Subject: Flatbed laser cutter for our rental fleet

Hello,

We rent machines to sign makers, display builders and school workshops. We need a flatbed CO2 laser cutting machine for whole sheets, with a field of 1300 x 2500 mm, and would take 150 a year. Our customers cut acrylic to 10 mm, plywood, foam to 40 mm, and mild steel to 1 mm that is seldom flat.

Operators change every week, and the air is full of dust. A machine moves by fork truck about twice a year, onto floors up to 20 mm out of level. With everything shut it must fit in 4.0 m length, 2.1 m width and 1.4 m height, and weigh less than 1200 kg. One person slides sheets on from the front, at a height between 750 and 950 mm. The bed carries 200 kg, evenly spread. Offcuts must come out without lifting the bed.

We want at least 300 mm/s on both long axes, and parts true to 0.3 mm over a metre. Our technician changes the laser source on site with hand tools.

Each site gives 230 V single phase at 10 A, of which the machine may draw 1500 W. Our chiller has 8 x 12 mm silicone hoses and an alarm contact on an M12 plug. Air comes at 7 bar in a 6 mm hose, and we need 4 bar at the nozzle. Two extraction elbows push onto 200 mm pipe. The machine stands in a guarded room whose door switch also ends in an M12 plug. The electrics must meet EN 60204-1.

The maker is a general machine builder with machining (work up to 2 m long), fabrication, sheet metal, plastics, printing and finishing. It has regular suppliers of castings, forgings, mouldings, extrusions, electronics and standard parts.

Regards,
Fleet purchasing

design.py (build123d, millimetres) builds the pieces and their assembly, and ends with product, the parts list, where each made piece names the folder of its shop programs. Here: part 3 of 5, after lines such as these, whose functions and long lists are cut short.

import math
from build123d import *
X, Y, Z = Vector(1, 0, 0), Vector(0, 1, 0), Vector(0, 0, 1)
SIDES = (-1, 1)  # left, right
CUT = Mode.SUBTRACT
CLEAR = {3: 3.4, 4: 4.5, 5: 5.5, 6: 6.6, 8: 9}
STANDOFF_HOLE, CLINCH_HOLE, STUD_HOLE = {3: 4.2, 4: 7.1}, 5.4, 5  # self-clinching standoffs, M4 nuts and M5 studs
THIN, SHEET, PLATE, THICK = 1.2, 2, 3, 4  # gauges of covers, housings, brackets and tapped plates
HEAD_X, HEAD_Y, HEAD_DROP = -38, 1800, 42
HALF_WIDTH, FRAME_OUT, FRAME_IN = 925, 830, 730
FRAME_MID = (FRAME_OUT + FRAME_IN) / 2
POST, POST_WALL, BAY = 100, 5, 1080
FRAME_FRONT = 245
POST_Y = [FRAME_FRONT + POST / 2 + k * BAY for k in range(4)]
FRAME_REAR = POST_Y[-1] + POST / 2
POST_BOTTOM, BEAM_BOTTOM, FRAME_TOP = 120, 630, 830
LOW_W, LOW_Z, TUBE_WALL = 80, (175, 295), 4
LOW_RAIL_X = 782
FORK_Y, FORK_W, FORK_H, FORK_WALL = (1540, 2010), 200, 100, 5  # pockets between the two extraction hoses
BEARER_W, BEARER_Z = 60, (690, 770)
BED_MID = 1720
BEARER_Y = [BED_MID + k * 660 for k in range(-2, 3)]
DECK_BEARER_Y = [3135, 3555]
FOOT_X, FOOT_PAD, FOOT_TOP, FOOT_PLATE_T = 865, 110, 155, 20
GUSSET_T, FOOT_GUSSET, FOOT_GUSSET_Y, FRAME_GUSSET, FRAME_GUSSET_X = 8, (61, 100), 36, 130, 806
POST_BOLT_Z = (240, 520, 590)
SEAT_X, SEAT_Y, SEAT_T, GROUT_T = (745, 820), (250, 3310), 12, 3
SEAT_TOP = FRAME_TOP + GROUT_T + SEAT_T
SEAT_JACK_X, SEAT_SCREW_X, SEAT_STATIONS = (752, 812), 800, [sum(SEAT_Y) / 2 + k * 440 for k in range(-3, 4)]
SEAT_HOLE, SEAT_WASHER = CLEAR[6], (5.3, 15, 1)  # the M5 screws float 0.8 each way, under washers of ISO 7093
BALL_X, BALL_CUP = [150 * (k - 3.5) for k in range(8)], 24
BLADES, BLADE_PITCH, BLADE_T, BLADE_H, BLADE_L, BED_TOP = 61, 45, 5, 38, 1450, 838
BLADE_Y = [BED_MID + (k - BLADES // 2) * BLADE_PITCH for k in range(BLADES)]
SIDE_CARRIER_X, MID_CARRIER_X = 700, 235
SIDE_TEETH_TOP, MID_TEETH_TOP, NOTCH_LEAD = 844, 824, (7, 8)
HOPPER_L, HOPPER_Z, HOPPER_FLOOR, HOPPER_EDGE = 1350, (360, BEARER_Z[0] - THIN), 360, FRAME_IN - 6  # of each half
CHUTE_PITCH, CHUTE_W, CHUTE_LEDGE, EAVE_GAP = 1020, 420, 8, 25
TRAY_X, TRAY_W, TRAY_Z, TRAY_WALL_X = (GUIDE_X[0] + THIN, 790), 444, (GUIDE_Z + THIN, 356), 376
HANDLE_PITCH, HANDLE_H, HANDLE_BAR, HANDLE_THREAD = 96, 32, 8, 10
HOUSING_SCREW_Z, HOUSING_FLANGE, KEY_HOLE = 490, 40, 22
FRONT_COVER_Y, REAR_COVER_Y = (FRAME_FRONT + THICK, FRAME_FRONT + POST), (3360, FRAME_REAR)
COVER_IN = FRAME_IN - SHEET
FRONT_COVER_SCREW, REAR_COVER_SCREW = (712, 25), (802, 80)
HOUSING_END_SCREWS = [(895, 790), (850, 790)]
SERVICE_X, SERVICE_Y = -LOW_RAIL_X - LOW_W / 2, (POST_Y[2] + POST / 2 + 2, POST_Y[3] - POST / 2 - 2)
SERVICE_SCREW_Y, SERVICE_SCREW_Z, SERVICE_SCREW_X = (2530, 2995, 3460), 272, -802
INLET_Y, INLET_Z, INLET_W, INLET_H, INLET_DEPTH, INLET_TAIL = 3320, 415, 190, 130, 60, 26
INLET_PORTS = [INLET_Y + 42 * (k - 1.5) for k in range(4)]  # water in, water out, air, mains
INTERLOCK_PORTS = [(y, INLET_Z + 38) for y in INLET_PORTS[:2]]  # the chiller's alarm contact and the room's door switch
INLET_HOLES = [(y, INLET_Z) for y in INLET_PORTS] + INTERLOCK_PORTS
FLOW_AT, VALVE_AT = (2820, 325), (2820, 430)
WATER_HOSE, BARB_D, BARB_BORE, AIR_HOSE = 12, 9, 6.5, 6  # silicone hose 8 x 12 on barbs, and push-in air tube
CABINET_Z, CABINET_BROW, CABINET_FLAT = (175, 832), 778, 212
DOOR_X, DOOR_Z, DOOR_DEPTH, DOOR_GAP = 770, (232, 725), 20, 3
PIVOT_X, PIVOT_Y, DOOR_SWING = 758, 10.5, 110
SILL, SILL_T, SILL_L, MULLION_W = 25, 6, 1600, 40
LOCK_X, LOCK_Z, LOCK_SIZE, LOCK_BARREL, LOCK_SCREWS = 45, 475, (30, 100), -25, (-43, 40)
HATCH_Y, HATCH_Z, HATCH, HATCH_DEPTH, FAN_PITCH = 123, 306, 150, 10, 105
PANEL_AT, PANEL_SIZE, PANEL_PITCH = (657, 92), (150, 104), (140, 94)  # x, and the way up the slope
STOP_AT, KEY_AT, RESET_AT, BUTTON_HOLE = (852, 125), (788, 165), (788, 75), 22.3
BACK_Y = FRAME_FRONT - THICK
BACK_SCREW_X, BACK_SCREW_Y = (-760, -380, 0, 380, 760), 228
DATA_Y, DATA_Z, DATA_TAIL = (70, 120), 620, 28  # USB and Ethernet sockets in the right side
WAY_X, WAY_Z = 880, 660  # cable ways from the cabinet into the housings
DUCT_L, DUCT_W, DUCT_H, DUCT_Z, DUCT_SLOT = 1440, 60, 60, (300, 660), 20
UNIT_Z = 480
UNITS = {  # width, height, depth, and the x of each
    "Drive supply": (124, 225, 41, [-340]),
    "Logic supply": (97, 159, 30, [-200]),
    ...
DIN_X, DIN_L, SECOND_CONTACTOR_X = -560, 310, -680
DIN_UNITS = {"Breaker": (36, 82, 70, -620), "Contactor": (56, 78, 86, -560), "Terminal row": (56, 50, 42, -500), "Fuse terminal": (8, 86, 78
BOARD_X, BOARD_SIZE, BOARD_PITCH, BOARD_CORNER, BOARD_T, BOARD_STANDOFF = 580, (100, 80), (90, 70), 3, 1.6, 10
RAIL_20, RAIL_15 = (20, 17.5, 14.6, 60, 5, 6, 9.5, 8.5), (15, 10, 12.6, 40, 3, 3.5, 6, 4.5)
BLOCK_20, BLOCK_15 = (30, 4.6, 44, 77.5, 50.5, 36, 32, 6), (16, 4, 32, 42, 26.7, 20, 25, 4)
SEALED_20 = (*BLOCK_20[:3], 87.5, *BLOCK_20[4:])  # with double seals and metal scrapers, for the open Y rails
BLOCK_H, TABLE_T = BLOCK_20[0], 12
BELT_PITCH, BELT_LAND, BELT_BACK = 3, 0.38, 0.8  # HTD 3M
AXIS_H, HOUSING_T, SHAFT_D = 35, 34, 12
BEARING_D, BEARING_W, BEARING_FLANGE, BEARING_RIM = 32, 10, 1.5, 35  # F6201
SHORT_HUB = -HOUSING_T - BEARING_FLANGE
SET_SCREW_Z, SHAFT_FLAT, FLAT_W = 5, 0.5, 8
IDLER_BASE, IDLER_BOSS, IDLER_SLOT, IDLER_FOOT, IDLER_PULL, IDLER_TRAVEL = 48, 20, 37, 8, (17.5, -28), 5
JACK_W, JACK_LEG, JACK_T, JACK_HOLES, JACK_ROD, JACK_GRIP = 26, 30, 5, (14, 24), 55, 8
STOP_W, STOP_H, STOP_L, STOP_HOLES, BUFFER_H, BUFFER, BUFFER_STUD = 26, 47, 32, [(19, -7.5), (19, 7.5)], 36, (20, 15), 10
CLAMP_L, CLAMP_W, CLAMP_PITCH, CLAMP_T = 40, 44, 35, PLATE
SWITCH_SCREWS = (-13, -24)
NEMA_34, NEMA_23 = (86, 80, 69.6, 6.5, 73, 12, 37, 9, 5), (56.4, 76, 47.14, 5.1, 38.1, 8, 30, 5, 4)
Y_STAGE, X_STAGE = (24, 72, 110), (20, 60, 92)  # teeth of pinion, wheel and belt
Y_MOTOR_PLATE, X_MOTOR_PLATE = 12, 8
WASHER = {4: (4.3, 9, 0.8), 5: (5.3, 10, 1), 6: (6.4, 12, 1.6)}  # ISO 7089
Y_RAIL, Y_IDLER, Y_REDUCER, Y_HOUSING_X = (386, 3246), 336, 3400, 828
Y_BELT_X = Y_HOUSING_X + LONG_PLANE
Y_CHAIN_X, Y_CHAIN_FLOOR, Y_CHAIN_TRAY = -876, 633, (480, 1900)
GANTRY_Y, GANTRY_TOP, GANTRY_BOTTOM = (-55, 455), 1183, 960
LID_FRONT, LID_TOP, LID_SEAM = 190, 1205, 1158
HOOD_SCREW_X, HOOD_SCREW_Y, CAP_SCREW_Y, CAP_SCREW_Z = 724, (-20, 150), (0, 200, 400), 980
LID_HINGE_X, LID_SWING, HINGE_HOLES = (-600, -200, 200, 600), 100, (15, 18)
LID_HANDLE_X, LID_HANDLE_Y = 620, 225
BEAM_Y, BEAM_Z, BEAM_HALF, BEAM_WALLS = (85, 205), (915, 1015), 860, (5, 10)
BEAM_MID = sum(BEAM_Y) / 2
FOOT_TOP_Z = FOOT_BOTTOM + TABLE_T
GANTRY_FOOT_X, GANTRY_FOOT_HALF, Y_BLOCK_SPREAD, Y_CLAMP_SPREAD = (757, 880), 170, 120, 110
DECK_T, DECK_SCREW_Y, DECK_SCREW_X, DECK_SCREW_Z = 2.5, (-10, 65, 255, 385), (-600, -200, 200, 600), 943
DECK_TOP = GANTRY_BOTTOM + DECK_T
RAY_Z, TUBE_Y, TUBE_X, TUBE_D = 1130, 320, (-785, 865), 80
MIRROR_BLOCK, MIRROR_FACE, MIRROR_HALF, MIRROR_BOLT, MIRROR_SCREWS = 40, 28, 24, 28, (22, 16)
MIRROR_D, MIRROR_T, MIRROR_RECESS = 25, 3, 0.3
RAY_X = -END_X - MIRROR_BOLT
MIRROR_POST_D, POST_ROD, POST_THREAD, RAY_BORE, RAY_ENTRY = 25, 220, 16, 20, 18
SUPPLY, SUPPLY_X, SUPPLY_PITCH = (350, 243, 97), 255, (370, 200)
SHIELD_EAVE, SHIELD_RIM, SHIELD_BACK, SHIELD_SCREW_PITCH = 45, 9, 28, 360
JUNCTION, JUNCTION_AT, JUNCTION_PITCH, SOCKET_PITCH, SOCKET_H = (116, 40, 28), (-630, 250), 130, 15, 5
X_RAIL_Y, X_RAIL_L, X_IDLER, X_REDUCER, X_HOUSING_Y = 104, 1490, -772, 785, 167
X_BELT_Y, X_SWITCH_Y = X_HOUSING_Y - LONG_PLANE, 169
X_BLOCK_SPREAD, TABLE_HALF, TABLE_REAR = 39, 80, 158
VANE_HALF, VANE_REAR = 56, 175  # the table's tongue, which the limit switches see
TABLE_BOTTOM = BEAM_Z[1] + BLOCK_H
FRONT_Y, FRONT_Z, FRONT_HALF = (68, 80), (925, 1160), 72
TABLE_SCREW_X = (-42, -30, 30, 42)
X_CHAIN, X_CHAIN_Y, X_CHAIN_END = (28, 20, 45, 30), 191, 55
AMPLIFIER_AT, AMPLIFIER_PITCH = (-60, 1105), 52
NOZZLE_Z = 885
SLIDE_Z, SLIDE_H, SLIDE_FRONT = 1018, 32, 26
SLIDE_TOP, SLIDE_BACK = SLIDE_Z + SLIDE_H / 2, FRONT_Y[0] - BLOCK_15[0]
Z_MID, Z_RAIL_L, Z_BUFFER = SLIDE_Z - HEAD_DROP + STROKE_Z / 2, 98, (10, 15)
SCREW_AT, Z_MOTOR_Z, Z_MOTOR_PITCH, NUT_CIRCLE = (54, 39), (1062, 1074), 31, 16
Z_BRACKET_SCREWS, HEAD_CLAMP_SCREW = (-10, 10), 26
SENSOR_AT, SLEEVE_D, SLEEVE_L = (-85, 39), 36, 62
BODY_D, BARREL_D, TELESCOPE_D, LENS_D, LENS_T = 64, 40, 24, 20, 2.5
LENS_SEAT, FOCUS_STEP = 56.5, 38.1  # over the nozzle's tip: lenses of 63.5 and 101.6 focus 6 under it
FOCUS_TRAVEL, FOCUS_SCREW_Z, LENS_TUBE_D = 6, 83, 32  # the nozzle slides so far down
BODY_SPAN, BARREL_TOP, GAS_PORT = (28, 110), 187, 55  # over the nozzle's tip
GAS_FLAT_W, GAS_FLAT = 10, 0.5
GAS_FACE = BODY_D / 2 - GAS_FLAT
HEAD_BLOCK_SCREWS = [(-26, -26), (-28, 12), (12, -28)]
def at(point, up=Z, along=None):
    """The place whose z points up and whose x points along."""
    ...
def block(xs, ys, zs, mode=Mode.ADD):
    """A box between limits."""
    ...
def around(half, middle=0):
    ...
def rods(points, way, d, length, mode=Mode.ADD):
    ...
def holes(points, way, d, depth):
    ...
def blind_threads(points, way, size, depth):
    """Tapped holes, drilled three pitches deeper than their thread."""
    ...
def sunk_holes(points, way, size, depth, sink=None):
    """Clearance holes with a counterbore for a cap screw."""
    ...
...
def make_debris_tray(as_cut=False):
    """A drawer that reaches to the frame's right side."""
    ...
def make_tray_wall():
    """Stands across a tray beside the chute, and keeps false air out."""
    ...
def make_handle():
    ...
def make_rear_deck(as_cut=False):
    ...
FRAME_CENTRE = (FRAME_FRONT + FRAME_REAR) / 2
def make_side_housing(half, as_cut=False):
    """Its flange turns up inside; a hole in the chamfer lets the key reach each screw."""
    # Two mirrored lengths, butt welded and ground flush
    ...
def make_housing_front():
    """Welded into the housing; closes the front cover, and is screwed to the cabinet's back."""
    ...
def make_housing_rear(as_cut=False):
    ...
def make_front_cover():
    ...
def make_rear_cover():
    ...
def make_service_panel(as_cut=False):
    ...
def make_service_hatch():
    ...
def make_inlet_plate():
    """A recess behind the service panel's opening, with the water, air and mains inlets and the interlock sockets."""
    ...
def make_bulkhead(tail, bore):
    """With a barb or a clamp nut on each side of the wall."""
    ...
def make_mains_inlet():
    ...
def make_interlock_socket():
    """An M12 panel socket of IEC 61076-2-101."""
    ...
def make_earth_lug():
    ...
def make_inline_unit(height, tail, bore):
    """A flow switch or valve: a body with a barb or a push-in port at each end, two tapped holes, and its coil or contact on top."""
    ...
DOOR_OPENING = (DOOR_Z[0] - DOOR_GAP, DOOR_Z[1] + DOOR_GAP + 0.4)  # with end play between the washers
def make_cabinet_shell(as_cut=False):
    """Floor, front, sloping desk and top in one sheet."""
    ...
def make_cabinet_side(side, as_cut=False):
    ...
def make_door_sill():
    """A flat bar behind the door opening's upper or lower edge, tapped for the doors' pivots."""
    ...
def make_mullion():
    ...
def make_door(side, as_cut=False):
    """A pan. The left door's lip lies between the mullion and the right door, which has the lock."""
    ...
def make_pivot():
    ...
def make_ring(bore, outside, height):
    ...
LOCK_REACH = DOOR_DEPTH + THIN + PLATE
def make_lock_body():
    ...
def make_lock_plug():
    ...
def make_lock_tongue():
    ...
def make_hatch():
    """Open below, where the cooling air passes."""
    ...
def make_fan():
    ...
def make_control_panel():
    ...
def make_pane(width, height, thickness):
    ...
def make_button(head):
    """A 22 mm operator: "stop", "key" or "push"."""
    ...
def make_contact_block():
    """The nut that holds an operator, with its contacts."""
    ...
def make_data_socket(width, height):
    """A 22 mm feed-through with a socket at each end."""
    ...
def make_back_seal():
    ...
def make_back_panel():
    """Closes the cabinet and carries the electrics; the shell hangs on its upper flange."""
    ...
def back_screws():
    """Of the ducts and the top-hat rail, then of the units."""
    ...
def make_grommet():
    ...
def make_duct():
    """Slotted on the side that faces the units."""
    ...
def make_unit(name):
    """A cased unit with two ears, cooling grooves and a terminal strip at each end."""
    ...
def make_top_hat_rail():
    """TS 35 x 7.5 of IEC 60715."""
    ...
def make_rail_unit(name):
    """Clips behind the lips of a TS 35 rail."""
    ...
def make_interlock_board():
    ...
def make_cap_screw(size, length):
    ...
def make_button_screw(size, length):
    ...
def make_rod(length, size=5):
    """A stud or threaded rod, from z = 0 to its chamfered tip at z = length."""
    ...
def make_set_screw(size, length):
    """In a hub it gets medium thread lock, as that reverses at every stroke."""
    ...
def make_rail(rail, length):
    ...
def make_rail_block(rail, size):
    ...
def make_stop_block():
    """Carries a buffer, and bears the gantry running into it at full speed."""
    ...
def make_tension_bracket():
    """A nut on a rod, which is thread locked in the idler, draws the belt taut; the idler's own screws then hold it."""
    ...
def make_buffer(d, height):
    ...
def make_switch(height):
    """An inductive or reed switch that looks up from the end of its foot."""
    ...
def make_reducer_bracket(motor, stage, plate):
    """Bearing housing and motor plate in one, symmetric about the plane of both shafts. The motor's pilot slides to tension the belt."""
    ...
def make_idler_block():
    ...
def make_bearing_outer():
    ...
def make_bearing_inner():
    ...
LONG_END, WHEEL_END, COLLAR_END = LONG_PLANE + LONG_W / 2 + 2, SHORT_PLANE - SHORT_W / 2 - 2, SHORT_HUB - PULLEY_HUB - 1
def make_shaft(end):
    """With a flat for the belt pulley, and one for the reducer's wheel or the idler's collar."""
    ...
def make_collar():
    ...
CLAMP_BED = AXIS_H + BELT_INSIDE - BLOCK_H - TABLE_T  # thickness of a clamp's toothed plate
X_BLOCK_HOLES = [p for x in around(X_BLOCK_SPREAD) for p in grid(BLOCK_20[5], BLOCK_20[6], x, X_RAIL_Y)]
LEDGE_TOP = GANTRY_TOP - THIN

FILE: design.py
def make_drip_shield():
    """Lies on the laser supply, under tube and hose; its open corners drain well clear of the terminals."""
    rim = SHIELD_Z + SHIELD_RIM
    with BuildPart() as shield:
        pan(around(SUPPLY[0] / 2 + SHIELD_EAVE, SUPPLY_X), (SUPPLY_Y - SUPPLY[1] / 2, GANTRY_Y[1] - DECK_T), SHIELD_Z, (rim, rim, rim, SHIELD_Z + SHIELD_BACK), THIN)
        holes(SHIELD_SCREWS, -Y, CLINCH_HOLE, DECK_T + THIN)
    return shield.part


def make_junction_box():
    """Six M8 sockets, and an M12 one for the carriage."""
    with BuildPart() as box:
        prism("z", (0, JUNCTION[2]), rounded(around(JUNCTION[0] / 2), around(JUNCTION[1] / 2), 4))
        prism("z", (0, 2), rounded(around(JUNCTION_PITCH / 2 + 6), around(10), 4))
        for k, size in enumerate([8] * 6 + [12]):
            rods([(SOCKET_PITCH * (k - 3), 0, JUNCTION[2])], Z, size + 3, SOCKET_H)
            holes([(SOCKET_PITCH * (k - 3), 0, JUNCTION[2])], Z, size - 1, SOCKET_H)
        holes([(x, 0, 0) for x in around(JUNCTION_PITCH / 2)], Z, CLEAR[4], 2)
    return box.part


def make_mirror_block(head):
    """The ray comes along x, meets the mirror at the origin and leaves along -z. The head's block reaches back to the carriage."""
    span = (-MIRROR_HALF, FRONT_Y[0] if head else MIRROR_HALF)
    with BuildPart() as mirror_block:
        prism("y", span, [(-MIRROR_BLOCK, -MIRROR_BLOCK, 4), (MIRROR_FACE, -MIRROR_BLOCK), (MIRROR_FACE, -MIRROR_FACE), (-MIRROR_FACE, MIRROR_FACE), (-MIRROR_BLOCK, MIRROR_FACE)])
        holes([(-MIRROR_BLOCK, 0, 0)], X, RAY_ENTRY, 2 * MIRROR_BLOCK)
        holes([(0, 0, -MIRROR_BLOCK)], Z, RAY_BORE, 2 * MIRROR_BLOCK)
        blind_threads(spots(MIRROR_SEAT, mount_holes()), -X - Z, 4, 9)
        if head:
            blind_threads([(x, span[1], z) for x, z in HEAD_BLOCK_SCREWS], -Y, 5, 12)
        else:
            holes([(-MIRROR_BOLT, span[0], -MIRROR_BOLT)], Y, CLEAR[8], 2 * MIRROR_HALF)
            dowel_holes(BLOCK_DOWELS, Y)
    return mirror_block.part


def mount_holes():
    return [(s * MIRROR_SCREWS[0], s * MIRROR_SCREWS[1]) for s in SIDES]


def make_mirror_mount():
    """A fixed plate, and a sprung plate with the mirror's barrel that three knurled screws tilt."""
    with BuildPart() as mount:
        prism("z", (0, 5), rounded(around(28), around(22), 3))
        prism("z", (9, 16), rounded(around(17), around(19), 3))
        rods([(0, 0, 3)], Z, 29, 15)
        holes([(0, 0, 0)], Z, MIRROR_D, MIRROR_RECESS + MIRROR_T)
        knobs = [(-12, 14), (12, -14), (-12, -14)]
        rods([(*p, 5) for p in knobs], Z, 4, 20)
        rods([(*p, 23) for p in knobs], Z, 10, 8)
        holes([(*p, 0) for p in mount_holes()], Z, CLEAR[4], 5)
    return mount.part


def make_disc(d, thickness):
    with BuildPart() as disc:
        rods([(0, 0, 0)], Z, d, thickness)
    return disc.part


POST_H = RAY_Z - MIRROR_HALF - GANTRY_BOTTOM


def make_mirror_post():
    """Two dowels at each end set the mirror's angle; a steel rod through it draws block and post down on the end plate."""
    with BuildPart() as post:
        turned([(CLEAR[8], 0), (MIRROR_POST_D - 1, 0), (MIRROR_POST_D, 0.5), (MIRROR_POST_D, POST_H - 0.5), (MIRROR_POST_D - 1, POST_H), (CLEAR[8], POST_H)])
        dowel_holes(post_dowels(Pos()), Z)
        dowel_holes(post_dowels(Pos(), POST_H), -Z)
    return post.part


def make_combiner():
    """A slanted window in the ray, and the red diode that shines into it from above."""
    with BuildPart() as combiner:
        prism("z", around(MIRROR_HALF), rounded((-MIRROR_BOLT - 16, 12), around(13), 3))
        rods([(-MIRROR_BOLT, 0, MIRROR_HALF)], Z, 14, 12)
        holes([(-MIRROR_BOLT, -13, 0)], Y, RAY_BORE, 26)
        holes([(0, 0, -MIRROR_HALF)], Z, CLEAR[8], 2 * MIRROR_HALF)
        dowel_holes(post_dowels(Pos(), -MIRROR_HALF), Z)
    return combiner.part


# ---------------------------------------------------------------- carriage and head

TABLE_MID = TABLE_BOTTOM + TABLE_T / 2
Z_BRACKET_HOLES = [(SCREW_AT[0] + x, sum(Z_MOTOR_Z) / 2) for x in Z_BRACKET_SCREWS]
Z_BLOCK_HOLES = grid(BLOCK_15[6], BLOCK_15[5], 0, SLIDE_Z)
SLIT = 0.5  # of each half of the head's clamp


def make_carriage_table():
    """Lies on two size 20 blocks."""
    top = TABLE_BOTTOM + TABLE_T
    with BuildPart() as table:
        prism("z", (TABLE_BOTTOM, top), both_ways([(TABLE_HALF, FRONT_Y[1], 2), (TABLE_HALF, TABLE_REAR, 2), (VANE_HALF, TABLE_REAR, 6.5), (VANE_HALF, VANE_REAR, 2)]))
        sunk_holes([(*p, top) for p in X_BLOCK_HOLES], -Z, 5, TABLE_T)
        holes([(*p, top) for p in grid(2 * X_BLOCK_SPREAD, CLAMP_PITCH, 0, X_BELT_Y)], -Z, 4, TABLE_T)
        blind_threads([(x, FRONT_Y[1], TABLE_MID) for x in TABLE_SCREW_X], Y, 5, 12)
    return table.part


def make_front_plate():
    """Carries a miniature 15 rail, the Z motor and the third mirror."""
    face, back = FRONT_Y
    with BuildPart() as plate:
        prism("y", FRONT_Y, [(-44, FRONT_Z[0], 6), (44, FRONT_Z[0], 6), (FRONT_HALF, TABLE_BOTTOM - 20, 6), (FRONT_HALF, FRONT_Z[1], 6),
                             (-FRONT_HALF, FRONT_Z[1], 6), (-FRONT_HALF, TABLE_BOTTOM - 20, 6)])
        sunk_holes([(x, face, TABLE_MID) for x in TABLE_SCREW_X], Y, 5, TABLE_T)
        holes([(0, face, z) for z in row(Z_RAIL_L, RAIL_15[3], Z_MID)] + switch_holes(z_switches()), Y, 3, TABLE_T)
        holes([(AMPLIFIER_AT[0], face, z) for z in around(AMPLIFIER_PITCH / 2, AMPLIFIER_AT[1])], Y, 3, TABLE_T)
        holes(Z_STOPS, Y, 6, TABLE_T)
        holes([(x, face, FRONT_Z[1] - 10) for x in around(CHAIN_SCREWS, X_CHAIN_END)], Y, 4, TABLE_T)
        holes([(x, face, z) for x, z in Z_BRACKET_HOLES] + [(x, face, RAY_Z + z) for x, z in HEAD_BLOCK_SCREWS], Y, CLEAR[5], TABLE_T)
    return plate.part


def make_z_motor_bracket():
    """For a NEMA 17 flange."""
    with BuildPart() as bracket:
        prism("z", Z_MOTOR_Z, rounded(around(22, SCREW_AT[0]), (SCREW_AT[1] - 22, FRONT_Y[0]), 2))
        holes([(*SCREW_AT, Z_MOTOR_Z[0])], Z, 22.1, TABLE_T)
        sunk_holes([(*p, Z_MOTOR_Z[0]) for p in grid(Z_MOTOR_PITCH, Z_MOTOR_PITCH, *SCREW_AT)], Z, 3, TABLE_T, 4)
        blind_threads([(x, FRONT_Y[0], z) for x, z in Z_BRACKET_HOLES], -Y, 5, 10)
    return bracket.part


def make_z_motor():
    with BuildPart() as motor:
        prism("z", (-40, 0), rounded(around(21.15), around(21.15), 5))
        rods([(0, 0, 0)], Z, 22, 2)
        holes([(*p, 0) for p in grid(Z_MOTOR_PITCH, Z_MOTOR_PITCH)], -Z, 3, 4.5)
        holes([(0, 0, 2)], -Z, 8.1, 12)
        holes([(0, 0, -8)], -Z, 25.2, 24)
    return motor.part


Z_SCREW_L = 116


def make_z_screw():
    with BuildPart() as screw:
        turned([(0, Z_SCREW_L), (6.4, Z_SCREW_L), (8, Z_SCREW_L - 0.8), (8, -8.05), (25, -8.05), (25, -31.95), (0, -31.95)])
    return screw.part


def make_z_nut():
    with BuildPart() as nut:
        turned([(8.1, -10), (10.2, -10), (10.2, 0), (22, 0), (22, 3.5), (8.1, 3.5)])
        holes([(x - SCREW_AT[0], y - SCREW_AT[1], 0) for x, y in NUT_HOLES], Z, 3, 3.5)
    return nut.part


def make_z_slide():
    """Saddle for the barrel, with an arm for the nut and one for the height sensor; screwed to a miniature 15 block."""
    span, wing = around(SLIDE_H / 2, SLIDE_Z), HEAD_CLAMP_SCREW + 7
    with BuildPart() as slide:
        left, right = SENSOR_AT[0] - 13, SCREW_AT[0] + 14
        prism("z", span, [(left, SLIDE_BACK, 4), (left, SLIDE_FRONT, 4), (-wing, SLIDE_FRONT, 6), (-wing, SLIT), (wing, SLIT), (wing, SLIDE_FRONT, 6), (right, SLIDE_FRONT, 4), (right, SLIDE_BACK, 4)])
        holes([(0, 0, span[0])], Z, BARREL_D, SLIDE_H)
        holes([(*SCREW_AT, span[0])], Z, 10.4, SLIDE_H)
        holes([(*SENSOR_AT, span[0])], Z, CLEAR[8], SLIDE_H)
        holes([(*p, SLIDE_TOP) for p in NUT_HOLES], -Z, CLEAR[3], SLIDE_H)
        sunk_holes([(x, 0, z) for x, z in Z_BLOCK_HOLES], Y, 3, SLIDE_BACK, SLIDE_FRONT - 0.5)
        blind_threads([(s * HEAD_CLAMP_SCREW, SLIT, SLIDE_Z) for s in SIDES], Y, 5, 13)
    return slide.part


HEAD_CLAMP_LUG, HEAD_CLAMP_FRONT = 14, 26


def make_head_clamp():
    span, wing = around(SLIDE_H / 2, SLIDE_Z), HEAD_CLAMP_SCREW + 7
    with BuildPart() as clamp:
        prism("z", span, both_ways([(wing, -SLIT), (wing, -HEAD_CLAMP_FRONT, 1.5)]))
        holes([(0, 0, span[0])], Z, BARREL_D, SLIDE_H)
        sunk_holes([(s * HEAD_CLAMP_SCREW, -HEAD_CLAMP_FRONT, SLIDE_Z) for s in SIDES], Y, 5, HEAD_CLAMP_FRONT, HEAD_CLAMP_FRONT - SLIT - HEAD_CLAMP_LUG)
    return clamp.part


# The head's turned pieces measure z from the nozzle's tip.
LENS_FLOOR, SPACER_BOTTOM = LENS_SEAT - 1.2, LENS_SEAT + LENS_T  # the lens lies on an O-ring squeezed from 1.5 to 1.2
BARREL_BOTTOM = SPACER_BOTTOM + FOCUS_STEP
BODY_THREAD, BARREL_THREAD, NOZZLE_THREAD, SENSOR_THREAD = (36, 1.5), (24, 1.5), (10, 1), (18, 1)
NUT_SPAN, CERAMIC_SPAN, CERAMIC_COLLAR, BODY_SHOULDER = (19, 38), (15, BODY_SPAN[0]), 23, 41
BARREL_SOCKET, BARREL_FLOOR = 12, BODY_SPAN[1] + 6  # depth of the lens tube's thread; end of the telescope's room
SOCKET_RUN_OUT, BARREL_NOSE = 2, 1.5  # the lens bore reaches up round a lens that lies on the spacer
RAY_WAY, CLEAR_BORE = 16, 17  # through lens body and telescope; through barrel and spacer
TELESCOPE_L, TELESCOPE_SPIGOT = 72, 12
NUT_D, NOZZLE_D, NOZZLE_STUD = 50, 20, 9
NOZZLE_BORE, THROAT, ORIFICE, THROAT_TOP, ORIFICE_L = 6.8, 4, 1.5, 3.5, 1  # the drilled steps clear the beam's cone at every focus
DRILL_SLOPE = 0.3  # length of a 118 degree point for each mm of diameter
NOZZLE_BORE_END, THROAT_END = THROAT_TOP + DRILL_SLOPE * (NOZZLE_BORE - THROAT), ORIFICE_L + DRILL_SLOPE * (THROAT - ORIFICE)
NOZZLE_FLATS, NUT_FLATS, NUT_FLATS_H = 17, 46, 10  # for spanners
BODY_FLOOR, BODY_COLLAR = 44, FOCUS_TRAVEL + 1  # end of the lens tube's room; depth of the barrel's
LENS_TUBE_LOW, LENS_TUBE_FIT, NOSE_D, NOSE_TOP, WAIST_D = 52, LENS_TUBE_D - 0.05, 26, 64, 30
SEAL_Z, SEAL_W, SEAL_ROOT = 68, 2, 29.6


def make_lens_tube():
    """Holds the lens under the barrel. The focus screw bears on its waist, whose shoulders end the nozzle's travel."""
    top, low, high = BODY_SPAN[1], FOCUS_SCREW_Z - FOCUS_TRAVEL - 3, FOCUS_SCREW_Z + 3
    with BuildPart() as tube:
        turned([(RAY_WAY, LENS_TUBE_LOW), (NOSE_D, LENS_TUBE_LOW), (NOSE_D, NOSE_TOP), (LENS_TUBE_FIT - 1, NOSE_TOP), (LENS_TUBE_FIT, NOSE_TOP + 0.5), (LENS_TUBE_FIT, top),
                (24, top), (24, top - BARREL_SOCKET), (22.5, top - BARREL_SOCKET), (22.5, top - BARREL_SOCKET - SOCKET_RUN_OUT),
                (LENS_D + 0.2, top - BARREL_SOCKET - SOCKET_RUN_OUT), (LENS_D + 0.2, LENS_FLOOR), (RAY_WAY, LENS_FLOOR)])
        turned(rounded((WAIST_D, BARREL_D), (low, high)), CUT)
        turned(rounded((SEAL_ROOT, BARREL_D), around(SEAL_W / 2, SEAL_Z)), CUT)
    return tube.part

def make_lens_body():
    """Carries the nozzle, and slides on the lens tube to put the focus 0 to 6 mm under the tip; any deeper, the ray would touch the orifice."""
    low, top = BODY_SPAN
    with BuildPart() as body:
        grooves = [p for z in (70, 94) for p in ((BODY_D, z), (BODY_D - 3, z), (BODY_D - 3, z + 3), (BODY_D, z + 3))]
        turned([(RAY_WAY, low), (34, low), (36, low + 1), (36, BODY_SHOULDER - 3), (33.8, BODY_SHOULDER - 3), (33.8, BODY_SHOULDER), (50, BODY_SHOULDER), (BODY_D, BODY_SHOULDER + 7),
                *grooves, (BODY_D, top - 4), (BODY_D - 8, top), (BARREL_D + 1, top), (BARREL_D + 1, top - BODY_COLLAR), (LENS_TUBE_D + 1, top - BODY_COLLAR),
                (LENS_TUBE_D, top - BODY_COLLAR - 1.5), (LENS_TUBE_D, BODY_FLOOR), (RAY_WAY, BODY_FLOOR)])
        holes([(0, -BODY_D / 2, FOCUS_SCREW_Z)], Y, 6, BODY_D / 2)
        block((GAS_FACE, BODY_D), around(BODY_D), around(GAS_FLAT_W / 2, GAS_PORT), CUT)  # the fitting's gasket seals here
        holes([(GAS_FACE, 0, GAS_PORT)], -X, 5, 8)
        holes([(BODY_D / 2, 0, GAS_PORT)], -X, 4.2, BODY_D / 2)
    return body.part


def make_barrel():
    """Screws into the lens tube and presses the spacer down; the telescope tube dips into it."""
    shoulder, nose = BODY_SPAN[1], BARREL_BOTTOM + BARREL_NOSE
    with BuildPart() as barrel:
        turned([(CLEAR_BORE, BARREL_BOTTOM), (22, BARREL_BOTTOM), (22, nose), (24, nose + 1), (24, shoulder - 3), (21.8, shoulder - 3), (21.8, shoulder), (BARREL_D - 1, shoulder), (BARREL_D, shoulder + 0.5),
                (BARREL_D, BARREL_TOP - 1), (BARREL_D - 2, BARREL_TOP), (TELESCOPE_D + 2, BARREL_TOP), (TELESCOPE_D + 2, BARREL_FLOOR), (CLEAR_BORE, BARREL_FLOOR)])
    return barrel.part


def make_lens_spacer():
    with BuildPart() as spacer:
        turned([(CLEAR_BORE, 0), (LENS_D - 0.6, 0), (LENS_D, 0.3), (LENS_D, FOCUS_STEP - 0.3), (LENS_D - 0.6, FOCUS_STEP), (CLEAR_BORE, FOCUS_STEP)])
    return spacer.part


def spanner_flats(across, zs):
    for s in SIDES:
        block(around(across), (s * across / 2, s * across), zs, CUT)


def make_nozzle_nut():
    low, top = NUT_SPAN
    with BuildPart() as nut:
        turned([(28.4, low), (NUT_D - 8, low), (NUT_D, low + 4), (NUT_D, top - 0.5), (NUT_D - 1, top), (36, top), (36, BODY_SPAN[0] - 0.5), (34.5, BODY_SPAN[0] - 0.5), (34.5, CERAMIC_COLLAR), (28.4, CERAMIC_COLLAR)])
        spanner_flats(NUT_FLATS, (low, low + NUT_FLATS_H))
    return nut.part


def make_ceramic_ring():
    low, top = CERAMIC_SPAN
    with BuildPart() as ring:
        turned([(10, low), (28, low), (28, CERAMIC_COLLAR), (34, CERAMIC_COLLAR), (34, top), (10, top)])
    return ring.part


def make_nozzle():
    seat, top = CERAMIC_SPAN[0], CERAMIC_SPAN[0] + NOZZLE_STUD
    with BuildPart() as nozzle:
        turned([(ORIFICE, 0), (4, 0), (NOZZLE_D, seat - 3), (NOZZLE_D, seat), (8.4, seat), (8.4, seat + 2), (10, seat + 2), (10, top - 0.7), (8.6, top),
                (NOZZLE_BORE, top), (NOZZLE_BORE, NOZZLE_BORE_END), (THROAT, THROAT_TOP), (THROAT, THROAT_END), (ORIFICE, ORIFICE_L)])
        spanner_flats(NOZZLE_FLATS, (0, seat))
    return nozzle.part


def make_telescope():
    """Set with retaining compound into the head's mirror block, whose underside is at z = 0."""
    with BuildPart() as tube:
        turned([(RAY_WAY, -TELESCOPE_L), (TELESCOPE_D - 1, -TELESCOPE_L), (TELESCOPE_D, 0.5 - TELESCOPE_L), (TELESCOPE_D, 0), (RAY_BORE - 0.05, 0),
                (RAY_BORE - 0.05, TELESCOPE_SPIGOT - 1), (RAY_BORE - 1, TELESCOPE_SPIGOT), (RAY_WAY, TELESCOPE_SPIGOT)])
    return tube.part


def make_o_ring(bore, cord=1.5):
    with BuildPart() as ring:
        Torus((bore + cord) / 2, cord / 2)
    return ring.part


def make_gas_elbow():
    with BuildPart() as elbow:
        rods([(0, 0, -4)], Z, 5, 4)
        hexagon((0, 0, 0), Z, 8, 5)
        rods([(-5, 0, 10)], X, 11, 22)
        holes([(0, 0, -4)], Z, 2.5, 14)
        holes([(17, 0, 10)], -X, 6.1, 19)
    return elbow.part


SENSOR_SOCKET, SLEEVE_HOLLOW = 16, 34


def make_sensor_sleeve():
    with BuildPart() as sleeve:
        turned([(18, 0), (SLEEVE_D - 6, 0), (SLEEVE_D, 3), (SLEEVE_D, SLEEVE_L - 0.5), (SLEEVE_D - 1, SLEEVE_L), (0, SLEEVE_L), (0, SLEEVE_HOLLOW), (17, SLEEVE_HOLLOW), (17, SENSOR_SOCKET), (18, SENSOR_SOCKET)])
        blind_threads([(0, 0, SLEEVE_L)], -Z, 8, POST_THREAD)
        holes([(0, -SLEEVE_D / 2, 26)], Y, 7, SLEEVE_D / 2)  # way for the sensor's lead
    return sleeve.part


def make_height_sensor():
    with BuildPart() as sensor:
        turned([(0, -47), (14, -47), (16, -45), (16, -8), (22, -8), (22, 0), (18, 0), (18, SENSOR_SOCKET - 2), (0, SENSOR_SOCKET - 2)])
    return sensor.part


def make_amplifier():
    with BuildPart() as amplifier:
        block(around(15), around(21), (0, 22))
        block(around(15), around(AMPLIFIER_PITCH / 2 + 4), (0, 2))
        holes([(0, y, 0) for y in around(AMPLIFIER_PITCH / 2)], Z, CLEAR[3], 2)
    return amplifier.part


# ---------------------------------------------------------------- assembly

if __name__ == "__main__":
    COPIES, BODIES, SCREWS = {}, {"frame": []}, {}

    def put(name, shape, places, body="frame"):
        """Copies of a piece; body is one name for all of them, or one for each."""
        COPIES[name] = {f"{name}-{k + 1}": place for k, place in enumerate(places)}
        for copy, owner in zip(COPIES[name], [body] * len(places) if isinstance(body, str) else body):
            BODIES.setdefault(owner, []).append(copy)
        return [place * shape for place in places]

    def cap_screws(name, size, length, places, body="frame"):
        SCREWS[name] = {"bought": f"ISO4762 M{size}x{length}"}
        return put(name, make_cap_screw(size, length), places, body)

    def button_screws(name, size, length, places, body="frame"):
        SCREWS[name] = {"bought": f"ISO7380 M{size}x{length}"}
        return put(name, make_button_screw(size, length), places, body)

    def facing(up, points, on=Pos()):
        return [on * at(p, up) for p in points]

    def within(places, *inner):
        return [place * p for place in places for p in inner]

    def twice(names):
        return [name for name in names for _ in SIDES]

    HOME, GANTRY, CARRIAGE = Pos(), Pos(0, HEAD_Y), Pos(HEAD_X, HEAD_Y)
    HEAD, OVER, ROUND = CARRIAGE * Pos(0, 0, NOZZLE_Z), Rot(180, 0, 0), Rot(0, 0, 180)

    def sided(y, x=0):
        """On the left, turned round, and on the right."""
        return [at((s * x, y, 0), Z, X * s) for s in SIDES]

    posts = [p for y in POST_Y for p in sided(y, FRAME_MID)]
    bays = [Pos(s * LOW_RAIL_X, y + BAY / 2) for y in POST_Y[:3] for s in SIDES]
    feet = within(posts, Pos(FOOT_X - FRAME_MID, 0))
    corner_posts = [Pos(s * FRAME_MID, y) * turn for y, turn in ((POST_Y[0], HOME), (POST_Y[3], ROUND)) for s in SIDES]
    frame_gussets = [at((s * FRAME_GUSSET_X, y + way * POST / 2, LOW_Z[1]), X * way, Y * way) for y, way in ((POST_Y[0], 1), (POST_Y[1], -1)) for s in SIDES]
    seat_washers = [Pos(s * SEAT_SCREW_X, y, SEAT_TOP) for s in SIDES for y in SEAT_STATIONS]
    reducers = [y_reducer(-1), y_reducer(1), GANTRY * x_shaft(X_REDUCER)]
    idlers = [y_idler(-1), y_idler(1), GANTRY * x_shaft(X_IDLER)]
    shafts = reducers + idlers
    idler_washers = facing(Z, [p + Z * IDLER_FOOT for idler in idlers for p in idler_holes(idler)])
    AXES, CARRIERS = ["left Y", "right Y", "X"], ["frame", "frame", "gantry"]
    SHAFT_BODIES = [f"{axis} {what}" for what in ("wheel", "idler") for axis in AXES]
    ROTOR_BODIES = [f"{axis} motor" for axis in AXES]
    stages = [(NEMA_34, Y_STAGE, Y_MOTOR_PLATE)] * 2 + [(NEMA_23, X_STAGE, X_MOTOR_PLATE)]
    bearings = within(shafts, HOME, Pos(0, 0, -HOUSING_T) * OVER)
    pulleys = within(shafts, Pos(0, 0, BEARING_FLANGE))
    wheels = within(shafts, Pos(0, 0, SHORT_HUB) * OVER)
    pinions = [r * Pos(centres(stage), 0, SHORT_HUB) * OVER for r, (_, stage, _) in zip(reducers, stages)]
    motors = [r * Pos(centres(stage), 0, plate - HOUSING_T) * OVER for r, (_, stage, plate) in zip(reducers, stages)]
    motor_screws = [facing(-Z, [(*p, -motor[7]) for p in grid(motor[2], motor[2])], m) for m, (motor, _, _) in zip(motors, stages)]
    hubs = list(zip(pulleys + wheels + pinions, [SHAFT_D] * 14 + [NEMA_23[5]], SHAFT_BODIES * 2 + ROTOR_BODIES))
    pulley_hubs = hubs[:9] + hubs[12:]  # all but the collars have a second screw, on the round of the shaft
    set_screws = [p * at((bore / 2 - SHAFT_FLAT + 5, 0, SET_SCREW_Z), X) for p, bore, _ in hubs] + [p * at((0, bore / 2 + 5, SET_SCREW_Z), Y) for p, bore, _ in pulley_hubs]
    stops, jacks = [*y_stops(-1), *y_stops(1), *within([GANTRY], *x_stops())], [y_jack(-1), y_jack(1), GANTRY * x_jack()]
    rod_end = JACK_ROD - JACK_GRIP - (IDLER_BASE - IDLER_BOSS) - IDLER_TRAVEL
    STUD_BODIES = ["frame", "frame", "left door", "right door", "lid"] + ["gantry"] * (len(EARTH_STUDS) - 5)
    EARTHED = [piece for piece, _, _ in EARTH_STUDS.values()]
    studs = [(GANTRY if body in ("lid", "gantry") else HOME) * place for body, (_, place, _) in zip(STUD_BODIES, EARTH_STUDS.values())]
    earths = [stud * Pos(0, 0, t) for stud, (_, _, t) in zip(studs, EARTH_STUDS.values())] + [FRAME_EARTH]
    top_hatches = within([GANTRY], *TOP_HATCHES)
    hatch_nuts = facing(-Z, [(*p, -THIN) for p in TOP_HATCH_SCREWS])
    clinch_nuts = {
        "Chain tray": facing(-Z, [(Y_CHAIN_X, y, Y_CHAIN_FLOOR - PLATE) for y in around(CHAIN_SCREWS, Y_CHAIN_END)]),
        "Service panel": facing(X, [(SERVICE_X, *p) for p in SERVICE_HATCH_SCREWS]),
        **{name: facing(-Z, [(s * HOOD_SCREW_X, y, LEDGE_TOP - PLATE) for y in HOOD_SCREW_Y], GANTRY) for name, s in zip(("Left ledge", "Right ledge"), SIDES)},
        "Left cap": within(top_hatches[:2], *hatch_nuts), "Hood": within(top_hatches[2:3], *hatch_nuts), "Right cap": within(top_hatches[3:], *hatch_nuts),
        "Drip shield": facing(-Y, SHIELD_SCREWS, GANTRY * Pos(0, -DECK_T - THIN)),
        "Gantry deck": within([GANTRY], *CAP_NUTS, *HINGE_NUTS, *facing(-Z, [(*p, GANTRY_BOTTOM) for p in DECK_UNIT_SCREWS])),
    }
    CLINCHED = [name for name, places in clinch_nuts.items() for _ in places]
    chutes = [Pos(0, BED_MID + k * CHUTE_PITCH) for k in (-1, 0, 1)]
    TRAY_BODIES = ["front tray", "middle tray", "rear tray"]
    handles = within(chutes, at((TRAY_X[1], 0, sum(TRAY_Z) / 2), X, Y)) + [GANTRY * Pos(x, LID_HANDLE_Y, LID_TOP) for x in around(LID_HANDLE_X)]
    HANDLE_BODIES = [*TRAY_BODIES, "lid", "lid"]
    data_sockets = [at((HALF_WIDTH, y, DATA_Z), X, Y) for y in DATA_Y]
    stand_washers = facing(Z, [(*p, DECK_TOP) for p in STAND_RODS], GANTRY) + facing(-Z, [(*p, GANTRY_BOTTOM) for p in STAND_RODS], GANTRY)
    mirror_posts = within([GANTRY], *MIRROR_POSTS)
    switches = [y_switches(-1), y_switches(1), within([GANTRY], *x_switches())]
    clamps = [at((s * Y_BELT_X, HEAD_Y + y, FOOT_TOP_Z), Z, Y) for s in SIDES for y in around(Y_CLAMP_SPREAD, BEAM_MID)]
    clamps += [CARRIAGE * Pos(x, X_BELT_Y, TABLE_BOTTOM + TABLE_T) for x in around(X_BLOCK_SPREAD)]
    CLAMP_BODIES = ["gantry"] * 4 + ["carriage"] * 2
    clamp_top = CLAMP_BED + BELT_LAND + BELT_BACK
    gantry_feet = sided(HEAD_Y + BEAM_MID)
    corner_mirrors = [GANTRY * at((RAY_X, TUBE_Y, RAY_Z), Y, -X), GANTRY * at((RAY_X, 0, RAY_Z), -X, -Y)]
    mirror_seats = within([*corner_mirrors, CARRIAGE * Pos(0, 0, RAY_Z)], MIRROR_SEAT)
    MIRROR_BODIES = ["gantry", "gantry", "carriage"]
    lid_hinges = [GANTRY * at((x, GANTRY_Y[1], LID_SEAM), Y, -X) for x in LID_HINGE_X]
    lock = at((LOCK_X, 0, LOCK_Z), -Y, X)
    lock_plug = lock * Pos(0, LOCK_BARREL)
    hatches = [at((s * FRAME_OUT, HATCH_Y, HATCH_Z), X * s, Y * s) for s in SIDES]
    buttons = [on_slope(*p) for p in (STOP_AT, KEY_AT, RESET_AT)]
    z_motor = CARRIAGE * at((*SCREW_AT, Z_MOTOR_Z[1]), -Z, X)
    sleeve = CARRIAGE * Pos(*SENSOR_AT, SLIDE_Z - SLIDE_H / 2 - SLEEVE_L)
    y_chain, y_chain_lead = at((Y_CHAIN_X, Y_CHAIN_END, Y_CHAIN_FLOOR), Z, Y), HEAD_Y + BEAM_MID - Y_CHAIN_END
    x_chain = GANTRY * Pos(X_CHAIN_END, X_CHAIN_Y, BEAM_Z[1])
    board = on_back(BOARD_X, UNIT_Z) * Pos(0, 0, BOARD_STANDOFF - THICK)
    inlet_face, service_face = SERVICE_X + INLET_DEPTH, SERVICE_X - SHEET
    fixed_back = back_screws()

    def on_panel(name):
        return [on_back(x, UNIT_Z) for x in UNITS[name][3]]

    assembly = Compound(children=[
        *put("Foot plate", make_foot_plate(), posts),  # Foot plate
        *put("Corner post", make_post(True), corner_posts),  # Corner post
        *put("Post", make_post(), posts[2:6]),  # Post
        *put("Foot gusset", make_gusset(*FOOT_GUSSET), within(posts, *[at((POST / 2, y, POST_BOTTOM), -Y, X) for y in around(FOOT_GUSSET_Y)])),  # Foot gusset
        *put("Lower rail", make_lower_rail(), bays[:4] + bays[5:]),  # Lower rail
        *put("Service rail", make_lower_rail(True), bays[4:5]),  # Service rail
        *put("Cross tube", make_cross_tube(), [Pos(0, y) for y in POST_Y]),  # Cross tube
        *put("Fork pocket", make_fork_pocket(), [Pos(0, y) for y in FORK_Y]),  # Fork pocket
        *put("Frame gusset", make_gusset(FRAME_GUSSET, FRAME_GUSSET), frame_gussets),  # Frame gusset
        *put("Left top beam", make_top_beam(-1), [HOME]),  # Left top beam
        *put("Right top beam", make_top_beam(1), [HOME]),  # Right top beam
        *put("Bearer", make_bearer(), [Pos(0, y) for y in BEARER_Y + DECK_BEARER_Y]),  # Bearer
        *put("Feed sill", make_feed_sill(), [Pos(0, POST_Y[0])]),  # Feed sill
        *put("Left rail seat", make_rail_seat(-1), [HOME]),  # Left rail seat
        *put("Right rail seat", make_rail_seat(1), [HOME]),  # Right rail seat
        *put("Seat grout", make_grout(), sided(sum(SEAT_Y) / 2)),  # Seat grout
        *put("Levelling screw", make_set_screw(6, 12), [Pos(s * x, y, FRAME_TOP + 12) for s in SIDES for x in SEAT_JACK_X for y in SEAT_STATIONS]),  # Levelling screw
        *put("Seat washer", make_ring(*SEAT_WASHER), seat_washers),  # Seat washer
        *button_screws("Seat screw", 5, 25, within(seat_washers, Pos(0, 0, SEAT_WASHER[2]))),  # Seat screw
        *put("Reducer pad", make_reducer_pad(), [Pos(s * (Y_HOUSING_X - HOUSING_T / 2), Y_REDUCER) for s in SIDES]),  # Reducer pad
        *put("Levelling foot", make_foot(), feet),  # Levelling foot
        *put("Foot nut", make_nut(24, 36, 21.5), within(feet, Pos(0, 0, POST_BOTTOM - FOOT_PLATE_T) * OVER)),  # Foot nut
        *put("Feed ball", make_feed_ball(), [Pos(x, POST_Y[0], FRAME_TOP) for x in BALL_X]),  # Feed ball

        *put("Hopper", make_hopper(), HOPPERS),  # Hopper
        *put("Hopper end", make_hopper_end(), HOPPERS),  # Hopper end
        *put("Hopper ridge", make_hopper_ridge(), within(HOPPERS, Pos(0, CHUTE_PITCH / 2))),  # Hopper ridge
        *put("Exhaust spigot", make_spigot(), within(HOPPERS, Pos(0, CHUTE_PITCH / 2))),  # Exhaust spigot
        *put("Tray guide", make_tray_guide(), chutes),  # Tray guide
        *button_screws("Hopper screw", 4, 8, within(HOPPERS, *facing(-Z, [(*p, HOPPER_Z[1]) for p in HOPPER_SCREWS]))),  # Hopper screw
        *put("Debris tray", make_debris_tray(), chutes, TRAY_BODIES),  # Debris tray
        *put("Tray wall", make_tray_wall(), chutes, TRAY_BODIES),  # Tray wall
        *put("Bow handle", make_handle(), handles, HANDLE_BODIES),  # Bow handle
        *button_screws("Handle screw", 4, 8, within(handles, *facing(-Z, [(x, 0, -THIN) for x in around(HANDLE_PITCH / 2)])), twice(HANDLE_BODIES)),  # Handle screw
        *put("Side carrier", make_carrier(SIDE_TEETH_TOP), sided(BED_MID, SIDE_CARRIER_X)),  # Side carrier
        *put("Middle carrier", make_carrier(MID_TEETH_TOP), sided(BED_MID, MID_CARRIER_X)),  # Middle carrier
        *button_screws("Carrier screw", 4, 8, facing(Z, [(x, y, BEARER_Z[1] + PLATE) for x in CARRIER_HOLE_X for y in BEARER_Y])),  # Carrier screw
        *put("Blade", make_blade(), [Pos(0, y, BED_TOP - BLADE_H) for y in BLADE_Y]),  # Blade
        *put("Rear deck", make_rear_deck(), [HOME]),  # Rear deck
        *button_screws("Rear deck screw", 4, 8, facing(Z, [(x, y, BEARER_Z[1] + SHEET) for x in CARRIER_HOLE_X for y in DECK_BEARER_Y])),  # Rear deck screw

        *put("Service panel", make_service_panel(), [HOME]),  # Service panel
        *put("Service hatch", make_service_hatch(), [HOME]),  # Service hatch
        *put("Inlet plate", make_inlet_plate(), [HOME]),  # Inlet plate
        *put("Water bulkhead", make_bulkhead(BARB_D, BARB_BORE), facing(-X, [(inlet_face, y, INLET_Z) for y in INLET_PORTS[:2]])),  # Water bulkhead
        *put("Air bulkhead", make_bulkhead(AIR_HOSE + 4, AIR_HOSE - 3), [at((inlet_face, INLET_PORTS[2], INLET_Z), -X)]),  # Air bulkhead
        *put("Mains inlet", make_mains_inlet(), [at((inlet_face, INLET_PORTS[3], INLET_Z), -X)]),  # Mains inlet
        *put("Interlock socket", make_interlock_socket(), facing(-X, [(inlet_face, *p) for p in INTERLOCK_PORTS])),  # Interlock socket
        *put("Inlet nut", make_nut(16, 22, 5), facing(X, [(inlet_face + THICK, *p) for p in INLET_HOLES])),  # Inlet nut
        *put("Flow switch", make_inline_unit(18, BARB_D, BARB_BORE), [at((SERVICE_X, *FLOW_AT), X, Y)]),  # Flow switch
        *put("Air valve", make_inline_unit(40, AIR_HOSE + 6, AIR_HOSE - 2), [at((SERVICE_X, *VALVE_AT), X, Y)]),  # Air valve
        *button_screws("Service unit screw", 4, 8, facing(-X, [(service_face, *p) for p in INLET_SCREWS + SERVICE_UNIT_SCREWS])),  # Service unit screw
        *button_screws("Service hatch screw", 4, 8, facing(-X, [(service_face - SHEET, *p) for p in SERVICE_HATCH_SCREWS])),  # Service hatch screw
        *button_screws("Service panel screw", 4, 8, facing(-X, [(service_face, y, SERVICE_SCREW_Z) for y in SERVICE_SCREW_Y]) + facing(-Z, [(SERVICE_SCREW_X, y, BEAM_BOTTOM - SHEET) for y in SERVICE_SCREW_Y])),  # Service panel screw
        *put("Side housing A", make_side_housing(1), sided(FRAME_CENTRE)),  # Side housing A
        *put("Side housing B", make_side_housing(-1), sided(FRAME_CENTRE)),  # Side housing B
        *put("Housing front", make_housing_front(), sided(FRAME_FRONT + THICK / 2)),  # Housing front
        *put("Housing rear", make_housing_rear(), sided(FRAME_REAR + PLATE / 2)),  # Housing rear
        *button_screws("Housing screw", 5, 8, [at((s * (FRAME_OUT + SHEET), y, HOUSING_SCREW_Z), X * s) for s in SIDES for y in POST_Y]),  # Housing screw
        *button_screws("Housing front screw", 4, 8, facing(-Y, [(s * x, BACK_Y, z) for s in SIDES for x, z in HOUSING_END_SCREWS])),  # Housing front screw
        *button_screws("Housing rear bolt", 5, 10, facing(Y, [(s * FRAME_MID, FRAME_REAR + PLATE, z) for s in SIDES for z in POST_BOLT_Z[1:]])),  # Housing rear bolt
        *put("Front cover", make_front_cover(), sided(sum(FRONT_COVER_Y) / 2)),  # Front cover
        *put("Rear cover", make_rear_cover(), sided(sum(REAR_COVER_Y) / 2)),  # Rear cover
        *button_screws("End cover screw", 5, 8, facing(Z, [(*p, FRAME_TOP + SHEET) for p in grid(2 * FRONT_COVER_SCREW[0], 2 * FRONT_COVER_SCREW[1], 0, sum(FRONT_COVER_Y) / 2)])
                       + within(sided(sum(REAR_COVER_Y) / 2), *facing(-X, [(COVER_IN, y, REAR_COVER_SCREW[0]) for y in around(REAR_COVER_SCREW[1])]))),  # End cover screw

        *put("Back panel", make_back_panel(), [HOME]),  # Back panel
        *put("Back seal", make_back_seal(), [Pos(0, 0, CABINET_Z[0] + SHEET)]),  # Back seal
        *button_screws("Cabinet bolt", 5, 10, facing(-Y, [(s * FRAME_MID, BACK_Y, z) for s in SIDES for z in POST_BOLT_Z])),  # Cabinet bolt
        *put("Grommet", make_grommet(), facing(Y, [(s * WAY_X, BACK_Y, WAY_Z) for s in SIDES])),  # Grommet
        *put("Cable duct", make_duct(), [on_back(0, DUCT_Z[0]), on_back(0, DUCT_Z[1]) * ROUND]),  # Cable duct
        *put("Top-hat rail", make_top_hat_rail(), [on_back(DIN_X, UNIT_Z)]),  # Top-hat rail
        *put("Breaker", make_rail_unit("Breaker"), [on_back(DIN_UNITS["Breaker"][3], UNIT_Z)]),  # Breaker
        *put("Contactor", make_rail_unit("Contactor"), [on_back(x, UNIT_Z) for x in (DIN_UNITS["Contactor"][3], SECOND_CONTACTOR_X)]),  # Contactor
        *put("Terminal row", make_rail_unit("Terminal row"), [on_back(DIN_UNITS["Terminal row"][3], UNIT_Z)]),  # Terminal row
        *put("Fuse terminal", make_rail_unit("Fuse terminal"), [on_back(DIN_UNITS["Fuse terminal"][3], UNIT_Z)]),  # Fuse terminal
        *put("Safety relay", make_rail_unit("Safety relay"), [on_back(DIN_UNITS["Safety relay"][3], UNIT_Z)]),  # Safety relay
        *put("Drive supply", make_unit("Drive supply"), on_panel("Drive supply")),  # Drive supply
        *put("Logic supply", make_unit("Logic supply"), on_panel("Logic supply")),  # Logic supply
        *put("Y driver", make_unit("Y driver"), on_panel("Y driver")),  # Y driver
        *put("X and Z driver", make_unit("X and Z driver"), on_panel("X and Z driver")),  # X and Z driver
        *put("Controller", make_unit("Controller"), on_panel("Controller")),  # Controller
        *put("Height controller", make_unit("Height controller"), on_panel("Height controller")),  # Height controller
        *button_screws("Bay screw", 4, 6, facing(-Y, [(x, BACK_Y - (1 if z == UNIT_Z else 2), z) for x, z in fixed_back])),  # Bay screw
        *put("Earth stud", make_rod(12), studs, STUD_BODIES),  # Earth stud
        *put("Earth lock washer", make_ring(5.3, 10, 0.6), earths, [*STUD_BODIES, "frame"]),  # Earth lock washer
        *put("Earth lug", make_earth_lug(), within(earths, Pos(0, 0, 0.6)), [*STUD_BODIES, "frame"]),  # Earth lug
        *put("Earth nut", make_nut(5, 8, 4.7), within(earths[:-1], Pos(0, 0, 1.4)), STUD_BODIES),  # Earth nut
        *cap_screws("Earth screw", 5, 8, [FRAME_EARTH * Pos(0, 0, 1.4)]),  # Earth screw
        *put("Board standoff", make_ring(3, STANDOFF_HOLE[3], BOARD_STANDOFF), facing(-Y, [(x, FRAME_FRONT, z) for x, z in grid(*BOARD_PITCH, BOARD_X, UNIT_Z)])),  # Board standoff
        *put("Interlock board", make_interlock_board(), [board]),  # Interlock board
        *cap_screws("Board screw", 3, 6, facing(Z, [(*p, BOARD_T) for p in grid(*BOARD_PITCH)], board)),  # Board screw

        *put("Cabinet shell", make_cabinet_shell(), [HOME]),  # Cabinet shell
        *put("Left cabinet side", make_cabinet_side(-1), [HOME]),  # Left cabinet side
        *put("Right cabinet side", make_cabinet_side(1), [HOME]),  # Right cabinet side
        *put("Door sill", make_door_sill(), [at((0, SHEET, DOOR_OPENING[0]), -Z, -X), Pos(0, SHEET, DOOR_OPENING[1])]),  # Door sill
        *put("Mullion", make_mullion(), [HOME]),  # Mullion
        *put("Left door", make_door(-1), [HOME], "left door"),  # Left door
        *put("Right door", make_door(1), [HOME], "right door"),  # Right door
        *put("Door washer", make_ring(5.3, 10, DOOR_GAP), [Pos(s * PIVOT_X, PIVOT_Y, z) for z in (DOOR_OPENING[0], DOOR_Z[1]) for s in SIDES]),  # Door washer

        *put("Door pivot", make_pivot(), [at((s * PIVOT_X, PIVOT_Y, z + way * SILL_T), Z * way) for s in SIDES for z, way in zip(DOOR_OPENING, SIDES)]),  # Door pivot
        *put("Lock body", make_lock_body(), [lock], "right door"),  # Lock body
        *put("Lock plug", make_lock_plug(), [lock_plug], "lock"),  # Lock plug
        *put("Lock tongue", make_lock_tongue(), [lock_plug * Pos(0, 0, -LOCK_REACH)], "lock"),  # Lock tongue
        *button_screws("Tongue screw", 5, 8, facing(-Z, [(0, 0, -LOCK_REACH - PLATE)], lock_plug), "lock"),  # Tongue screw
        *button_screws("Lock screw", 4, 6, facing(-Z, [(0, y, -THIN) for y in LOCK_SCREWS], lock), "right door"),  # Lock screw
        *put("Side hatch", make_hatch(), hatches),  # Side hatch
        *put("Hatch standoff", make_ring(4, STANDOFF_HOLE[4], HATCH_DEPTH), within(hatches, *facing(-Z, [(*p, HATCH_DEPTH) for p in grid(FAN_PITCH, FAN_PITCH)]))),  # Hatch standoff
        *put("Cabinet fan", make_fan(), [hatches[0] * Pos(0, 0, -SHEET) * OVER]),  # Cabinet fan
        *cap_screws("Fan screw", 4, 35, facing(-Z, [(*p, -SHEET - 25) for p in grid(FAN_PITCH, FAN_PITCH)], hatches[0])),  # Fan screw
        *button_screws("Hatch screw", 4, 8, facing(-Z, [(*p, -SHEET) for p in grid(FAN_PITCH, FAN_PITCH)], hatches[1])),  # Hatch screw
        *put("Control panel", make_control_panel(), [on_slope(*PANEL_AT)]),  # Control panel
        *put("Display", make_pane(74, 52, 1), [on_slope(*PANEL_AT) * Pos(-25, 14, 6)]),  # Display
        *cap_screws("Control panel screw", 3, 8, facing(-Z, [(*p, -SHEET) for p in grid(*PANEL_PITCH)], on_slope(*PANEL_AT))),  # Control panel screw
        *put("Stop collar", make_ring(BUTTON_HOLE, 62, 2), buttons[:1]),  # Stop collar
        *put("Emergency stop button", make_button("stop"), [buttons[0] * Pos(0, 0, 2)]),  # Emergency stop button
        *put("Key switch", make_button("key"), buttons[1:2]),  # Key switch
        *put("Reset button", make_button("push"), buttons[2:]),  # Reset button
        *put("Contact block", make_contact_block(), within(buttons, Pos(0, 0, -SHEET))),  # Contact block
        *put("USB socket", make_data_socket(12.5, 5), data_sockets[:1]),  # USB socket
        *put("Ethernet socket", make_data_socket(12, 8), data_sockets[1:]),  # Ethernet socket
        *put("Socket nut", make_nut(22, 27, 6), within(data_sockets, Pos(0, 0, -SHEET) * OVER)),  # Socket nut
        *button_screws("Cabinet screw", 4, 8, [at((x, BACK_SCREW_Y, z), Z * way) for z, way in zip(CABINET_Z, SIDES) for x in BACK_SCREW_X]),  # Cabinet screw

        *put("Y rail", make_rail(RAIL_20, Y_RAIL[1] - Y_RAIL[0]), [at((s * FRAME_MID, sum(Y_RAIL) / 2, SEAT_TOP), Z, Y) for s in SIDES]),  # Y rail
        *cap_screws("Y rail screw", 5, 16, facing(Z, [(s * FRAME_MID, y, SEAT_TOP + RAIL_20[1] - RAIL_20[7]) for s in SIDES for y in Y_RAIL_HOLES])),  # Y rail screw
        *put("Y rail block", make_rail_block(RAIL_20, SEALED_20), [at((s * FRAME_MID, HEAD_Y + y, SEAT_TOP), Z, Y) for s in SIDES for y in around(Y_BLOCK_SPREAD, BEAM_MID)], "gantry"),  # Y rail block
        *put("Stop block", make_stop_block(), stops, twice(CARRIERS)),  # Stop block
        *cap_screws("Stop block screw", 5, 55, within(stops, *[Pos(*p, STOP_H) for p in STOP_HOLES]), twice(twice(CARRIERS))),  # Stop block screw
        *put("Buffer", make_buffer(*BUFFER), within(stops, at((0, 0, BUFFER_H), -X)), twice(CARRIERS)),  # Buffer
        *put("Tension bracket", make_tension_bracket(), jacks, CARRIERS),  # Tension bracket
        *cap_screws("Tension bracket screw", 5, 12, within(jacks, *[Pos(x, 0, JACK_T) for x in JACK_HOLES]), twice(CARRIERS)),  # Tension bracket screw
        *put("Tension rod", make_rod(-JACK_ROD), within(jacks, at((rod_end, 0, IDLER_PULL[0]), X)), CARRIERS),  # Tension rod
        *put("Tension nut", make_nut(5, 8, 4.7), within(jacks, at((JACK_T, 0, IDLER_PULL[0]), X)), CARRIERS),  # Tension nut
        *put("Limit switch", make_switch(BLOCK_H - 2), sum(switches, []), twice(CARRIERS)),  # Limit switch
        *cap_screws("Limit switch screw", 3, 12, within(sum(switches, []), *[Pos(x, 0, 5) for x in SWITCH_SCREWS]), twice(twice(CARRIERS))),  # Limit switch screw
        *put("Y reducer bracket", make_reducer_bracket(*stages[0]), reducers[:2]),  # Y reducer bracket
        *put("X reducer bracket", make_reducer_bracket(*stages[2]), reducers[2:], "gantry"),  # X reducer bracket
        *cap_screws("Reducer screw", 8, 80, facing(Z, [p for r in reducers for p in reducer_holes(r, r.position.Z + AXIS_H)]), twice(CARRIERS)),  # Reducer screw
        *put("Idler block", make_idler_block(), idlers, CARRIERS),  # Idler block
        *put("Idler washer", make_ring(*WASHER[6]), idler_washers, twice(CARRIERS)),  # Idler washer
        *cap_screws("Idler screw", 6, 20, within(idler_washers, Pos(0, 0, WASHER[6][2])), twice(CARRIERS)),  # Idler screw
        *put("Bearing outer ring", make_bearing_outer(), bearings, twice(CARRIERS * 2)),  # Bearing outer ring
        *put("Bearing inner ring", make_bearing_inner(), bearings, twice(SHAFT_BODIES)),  # Bearing inner ring
        *put("Pulley shaft", make_shaft(WHEEL_END), reducers, SHAFT_BODIES[:3]),  # Pulley shaft
        *put("Idler shaft", make_shaft(COLLAR_END), idlers, SHAFT_BODIES[3:]),  # Idler shaft
        *put("Shaft collar", make_collar(), wheels[3:], SHAFT_BODIES[3:]),  # Shaft collar
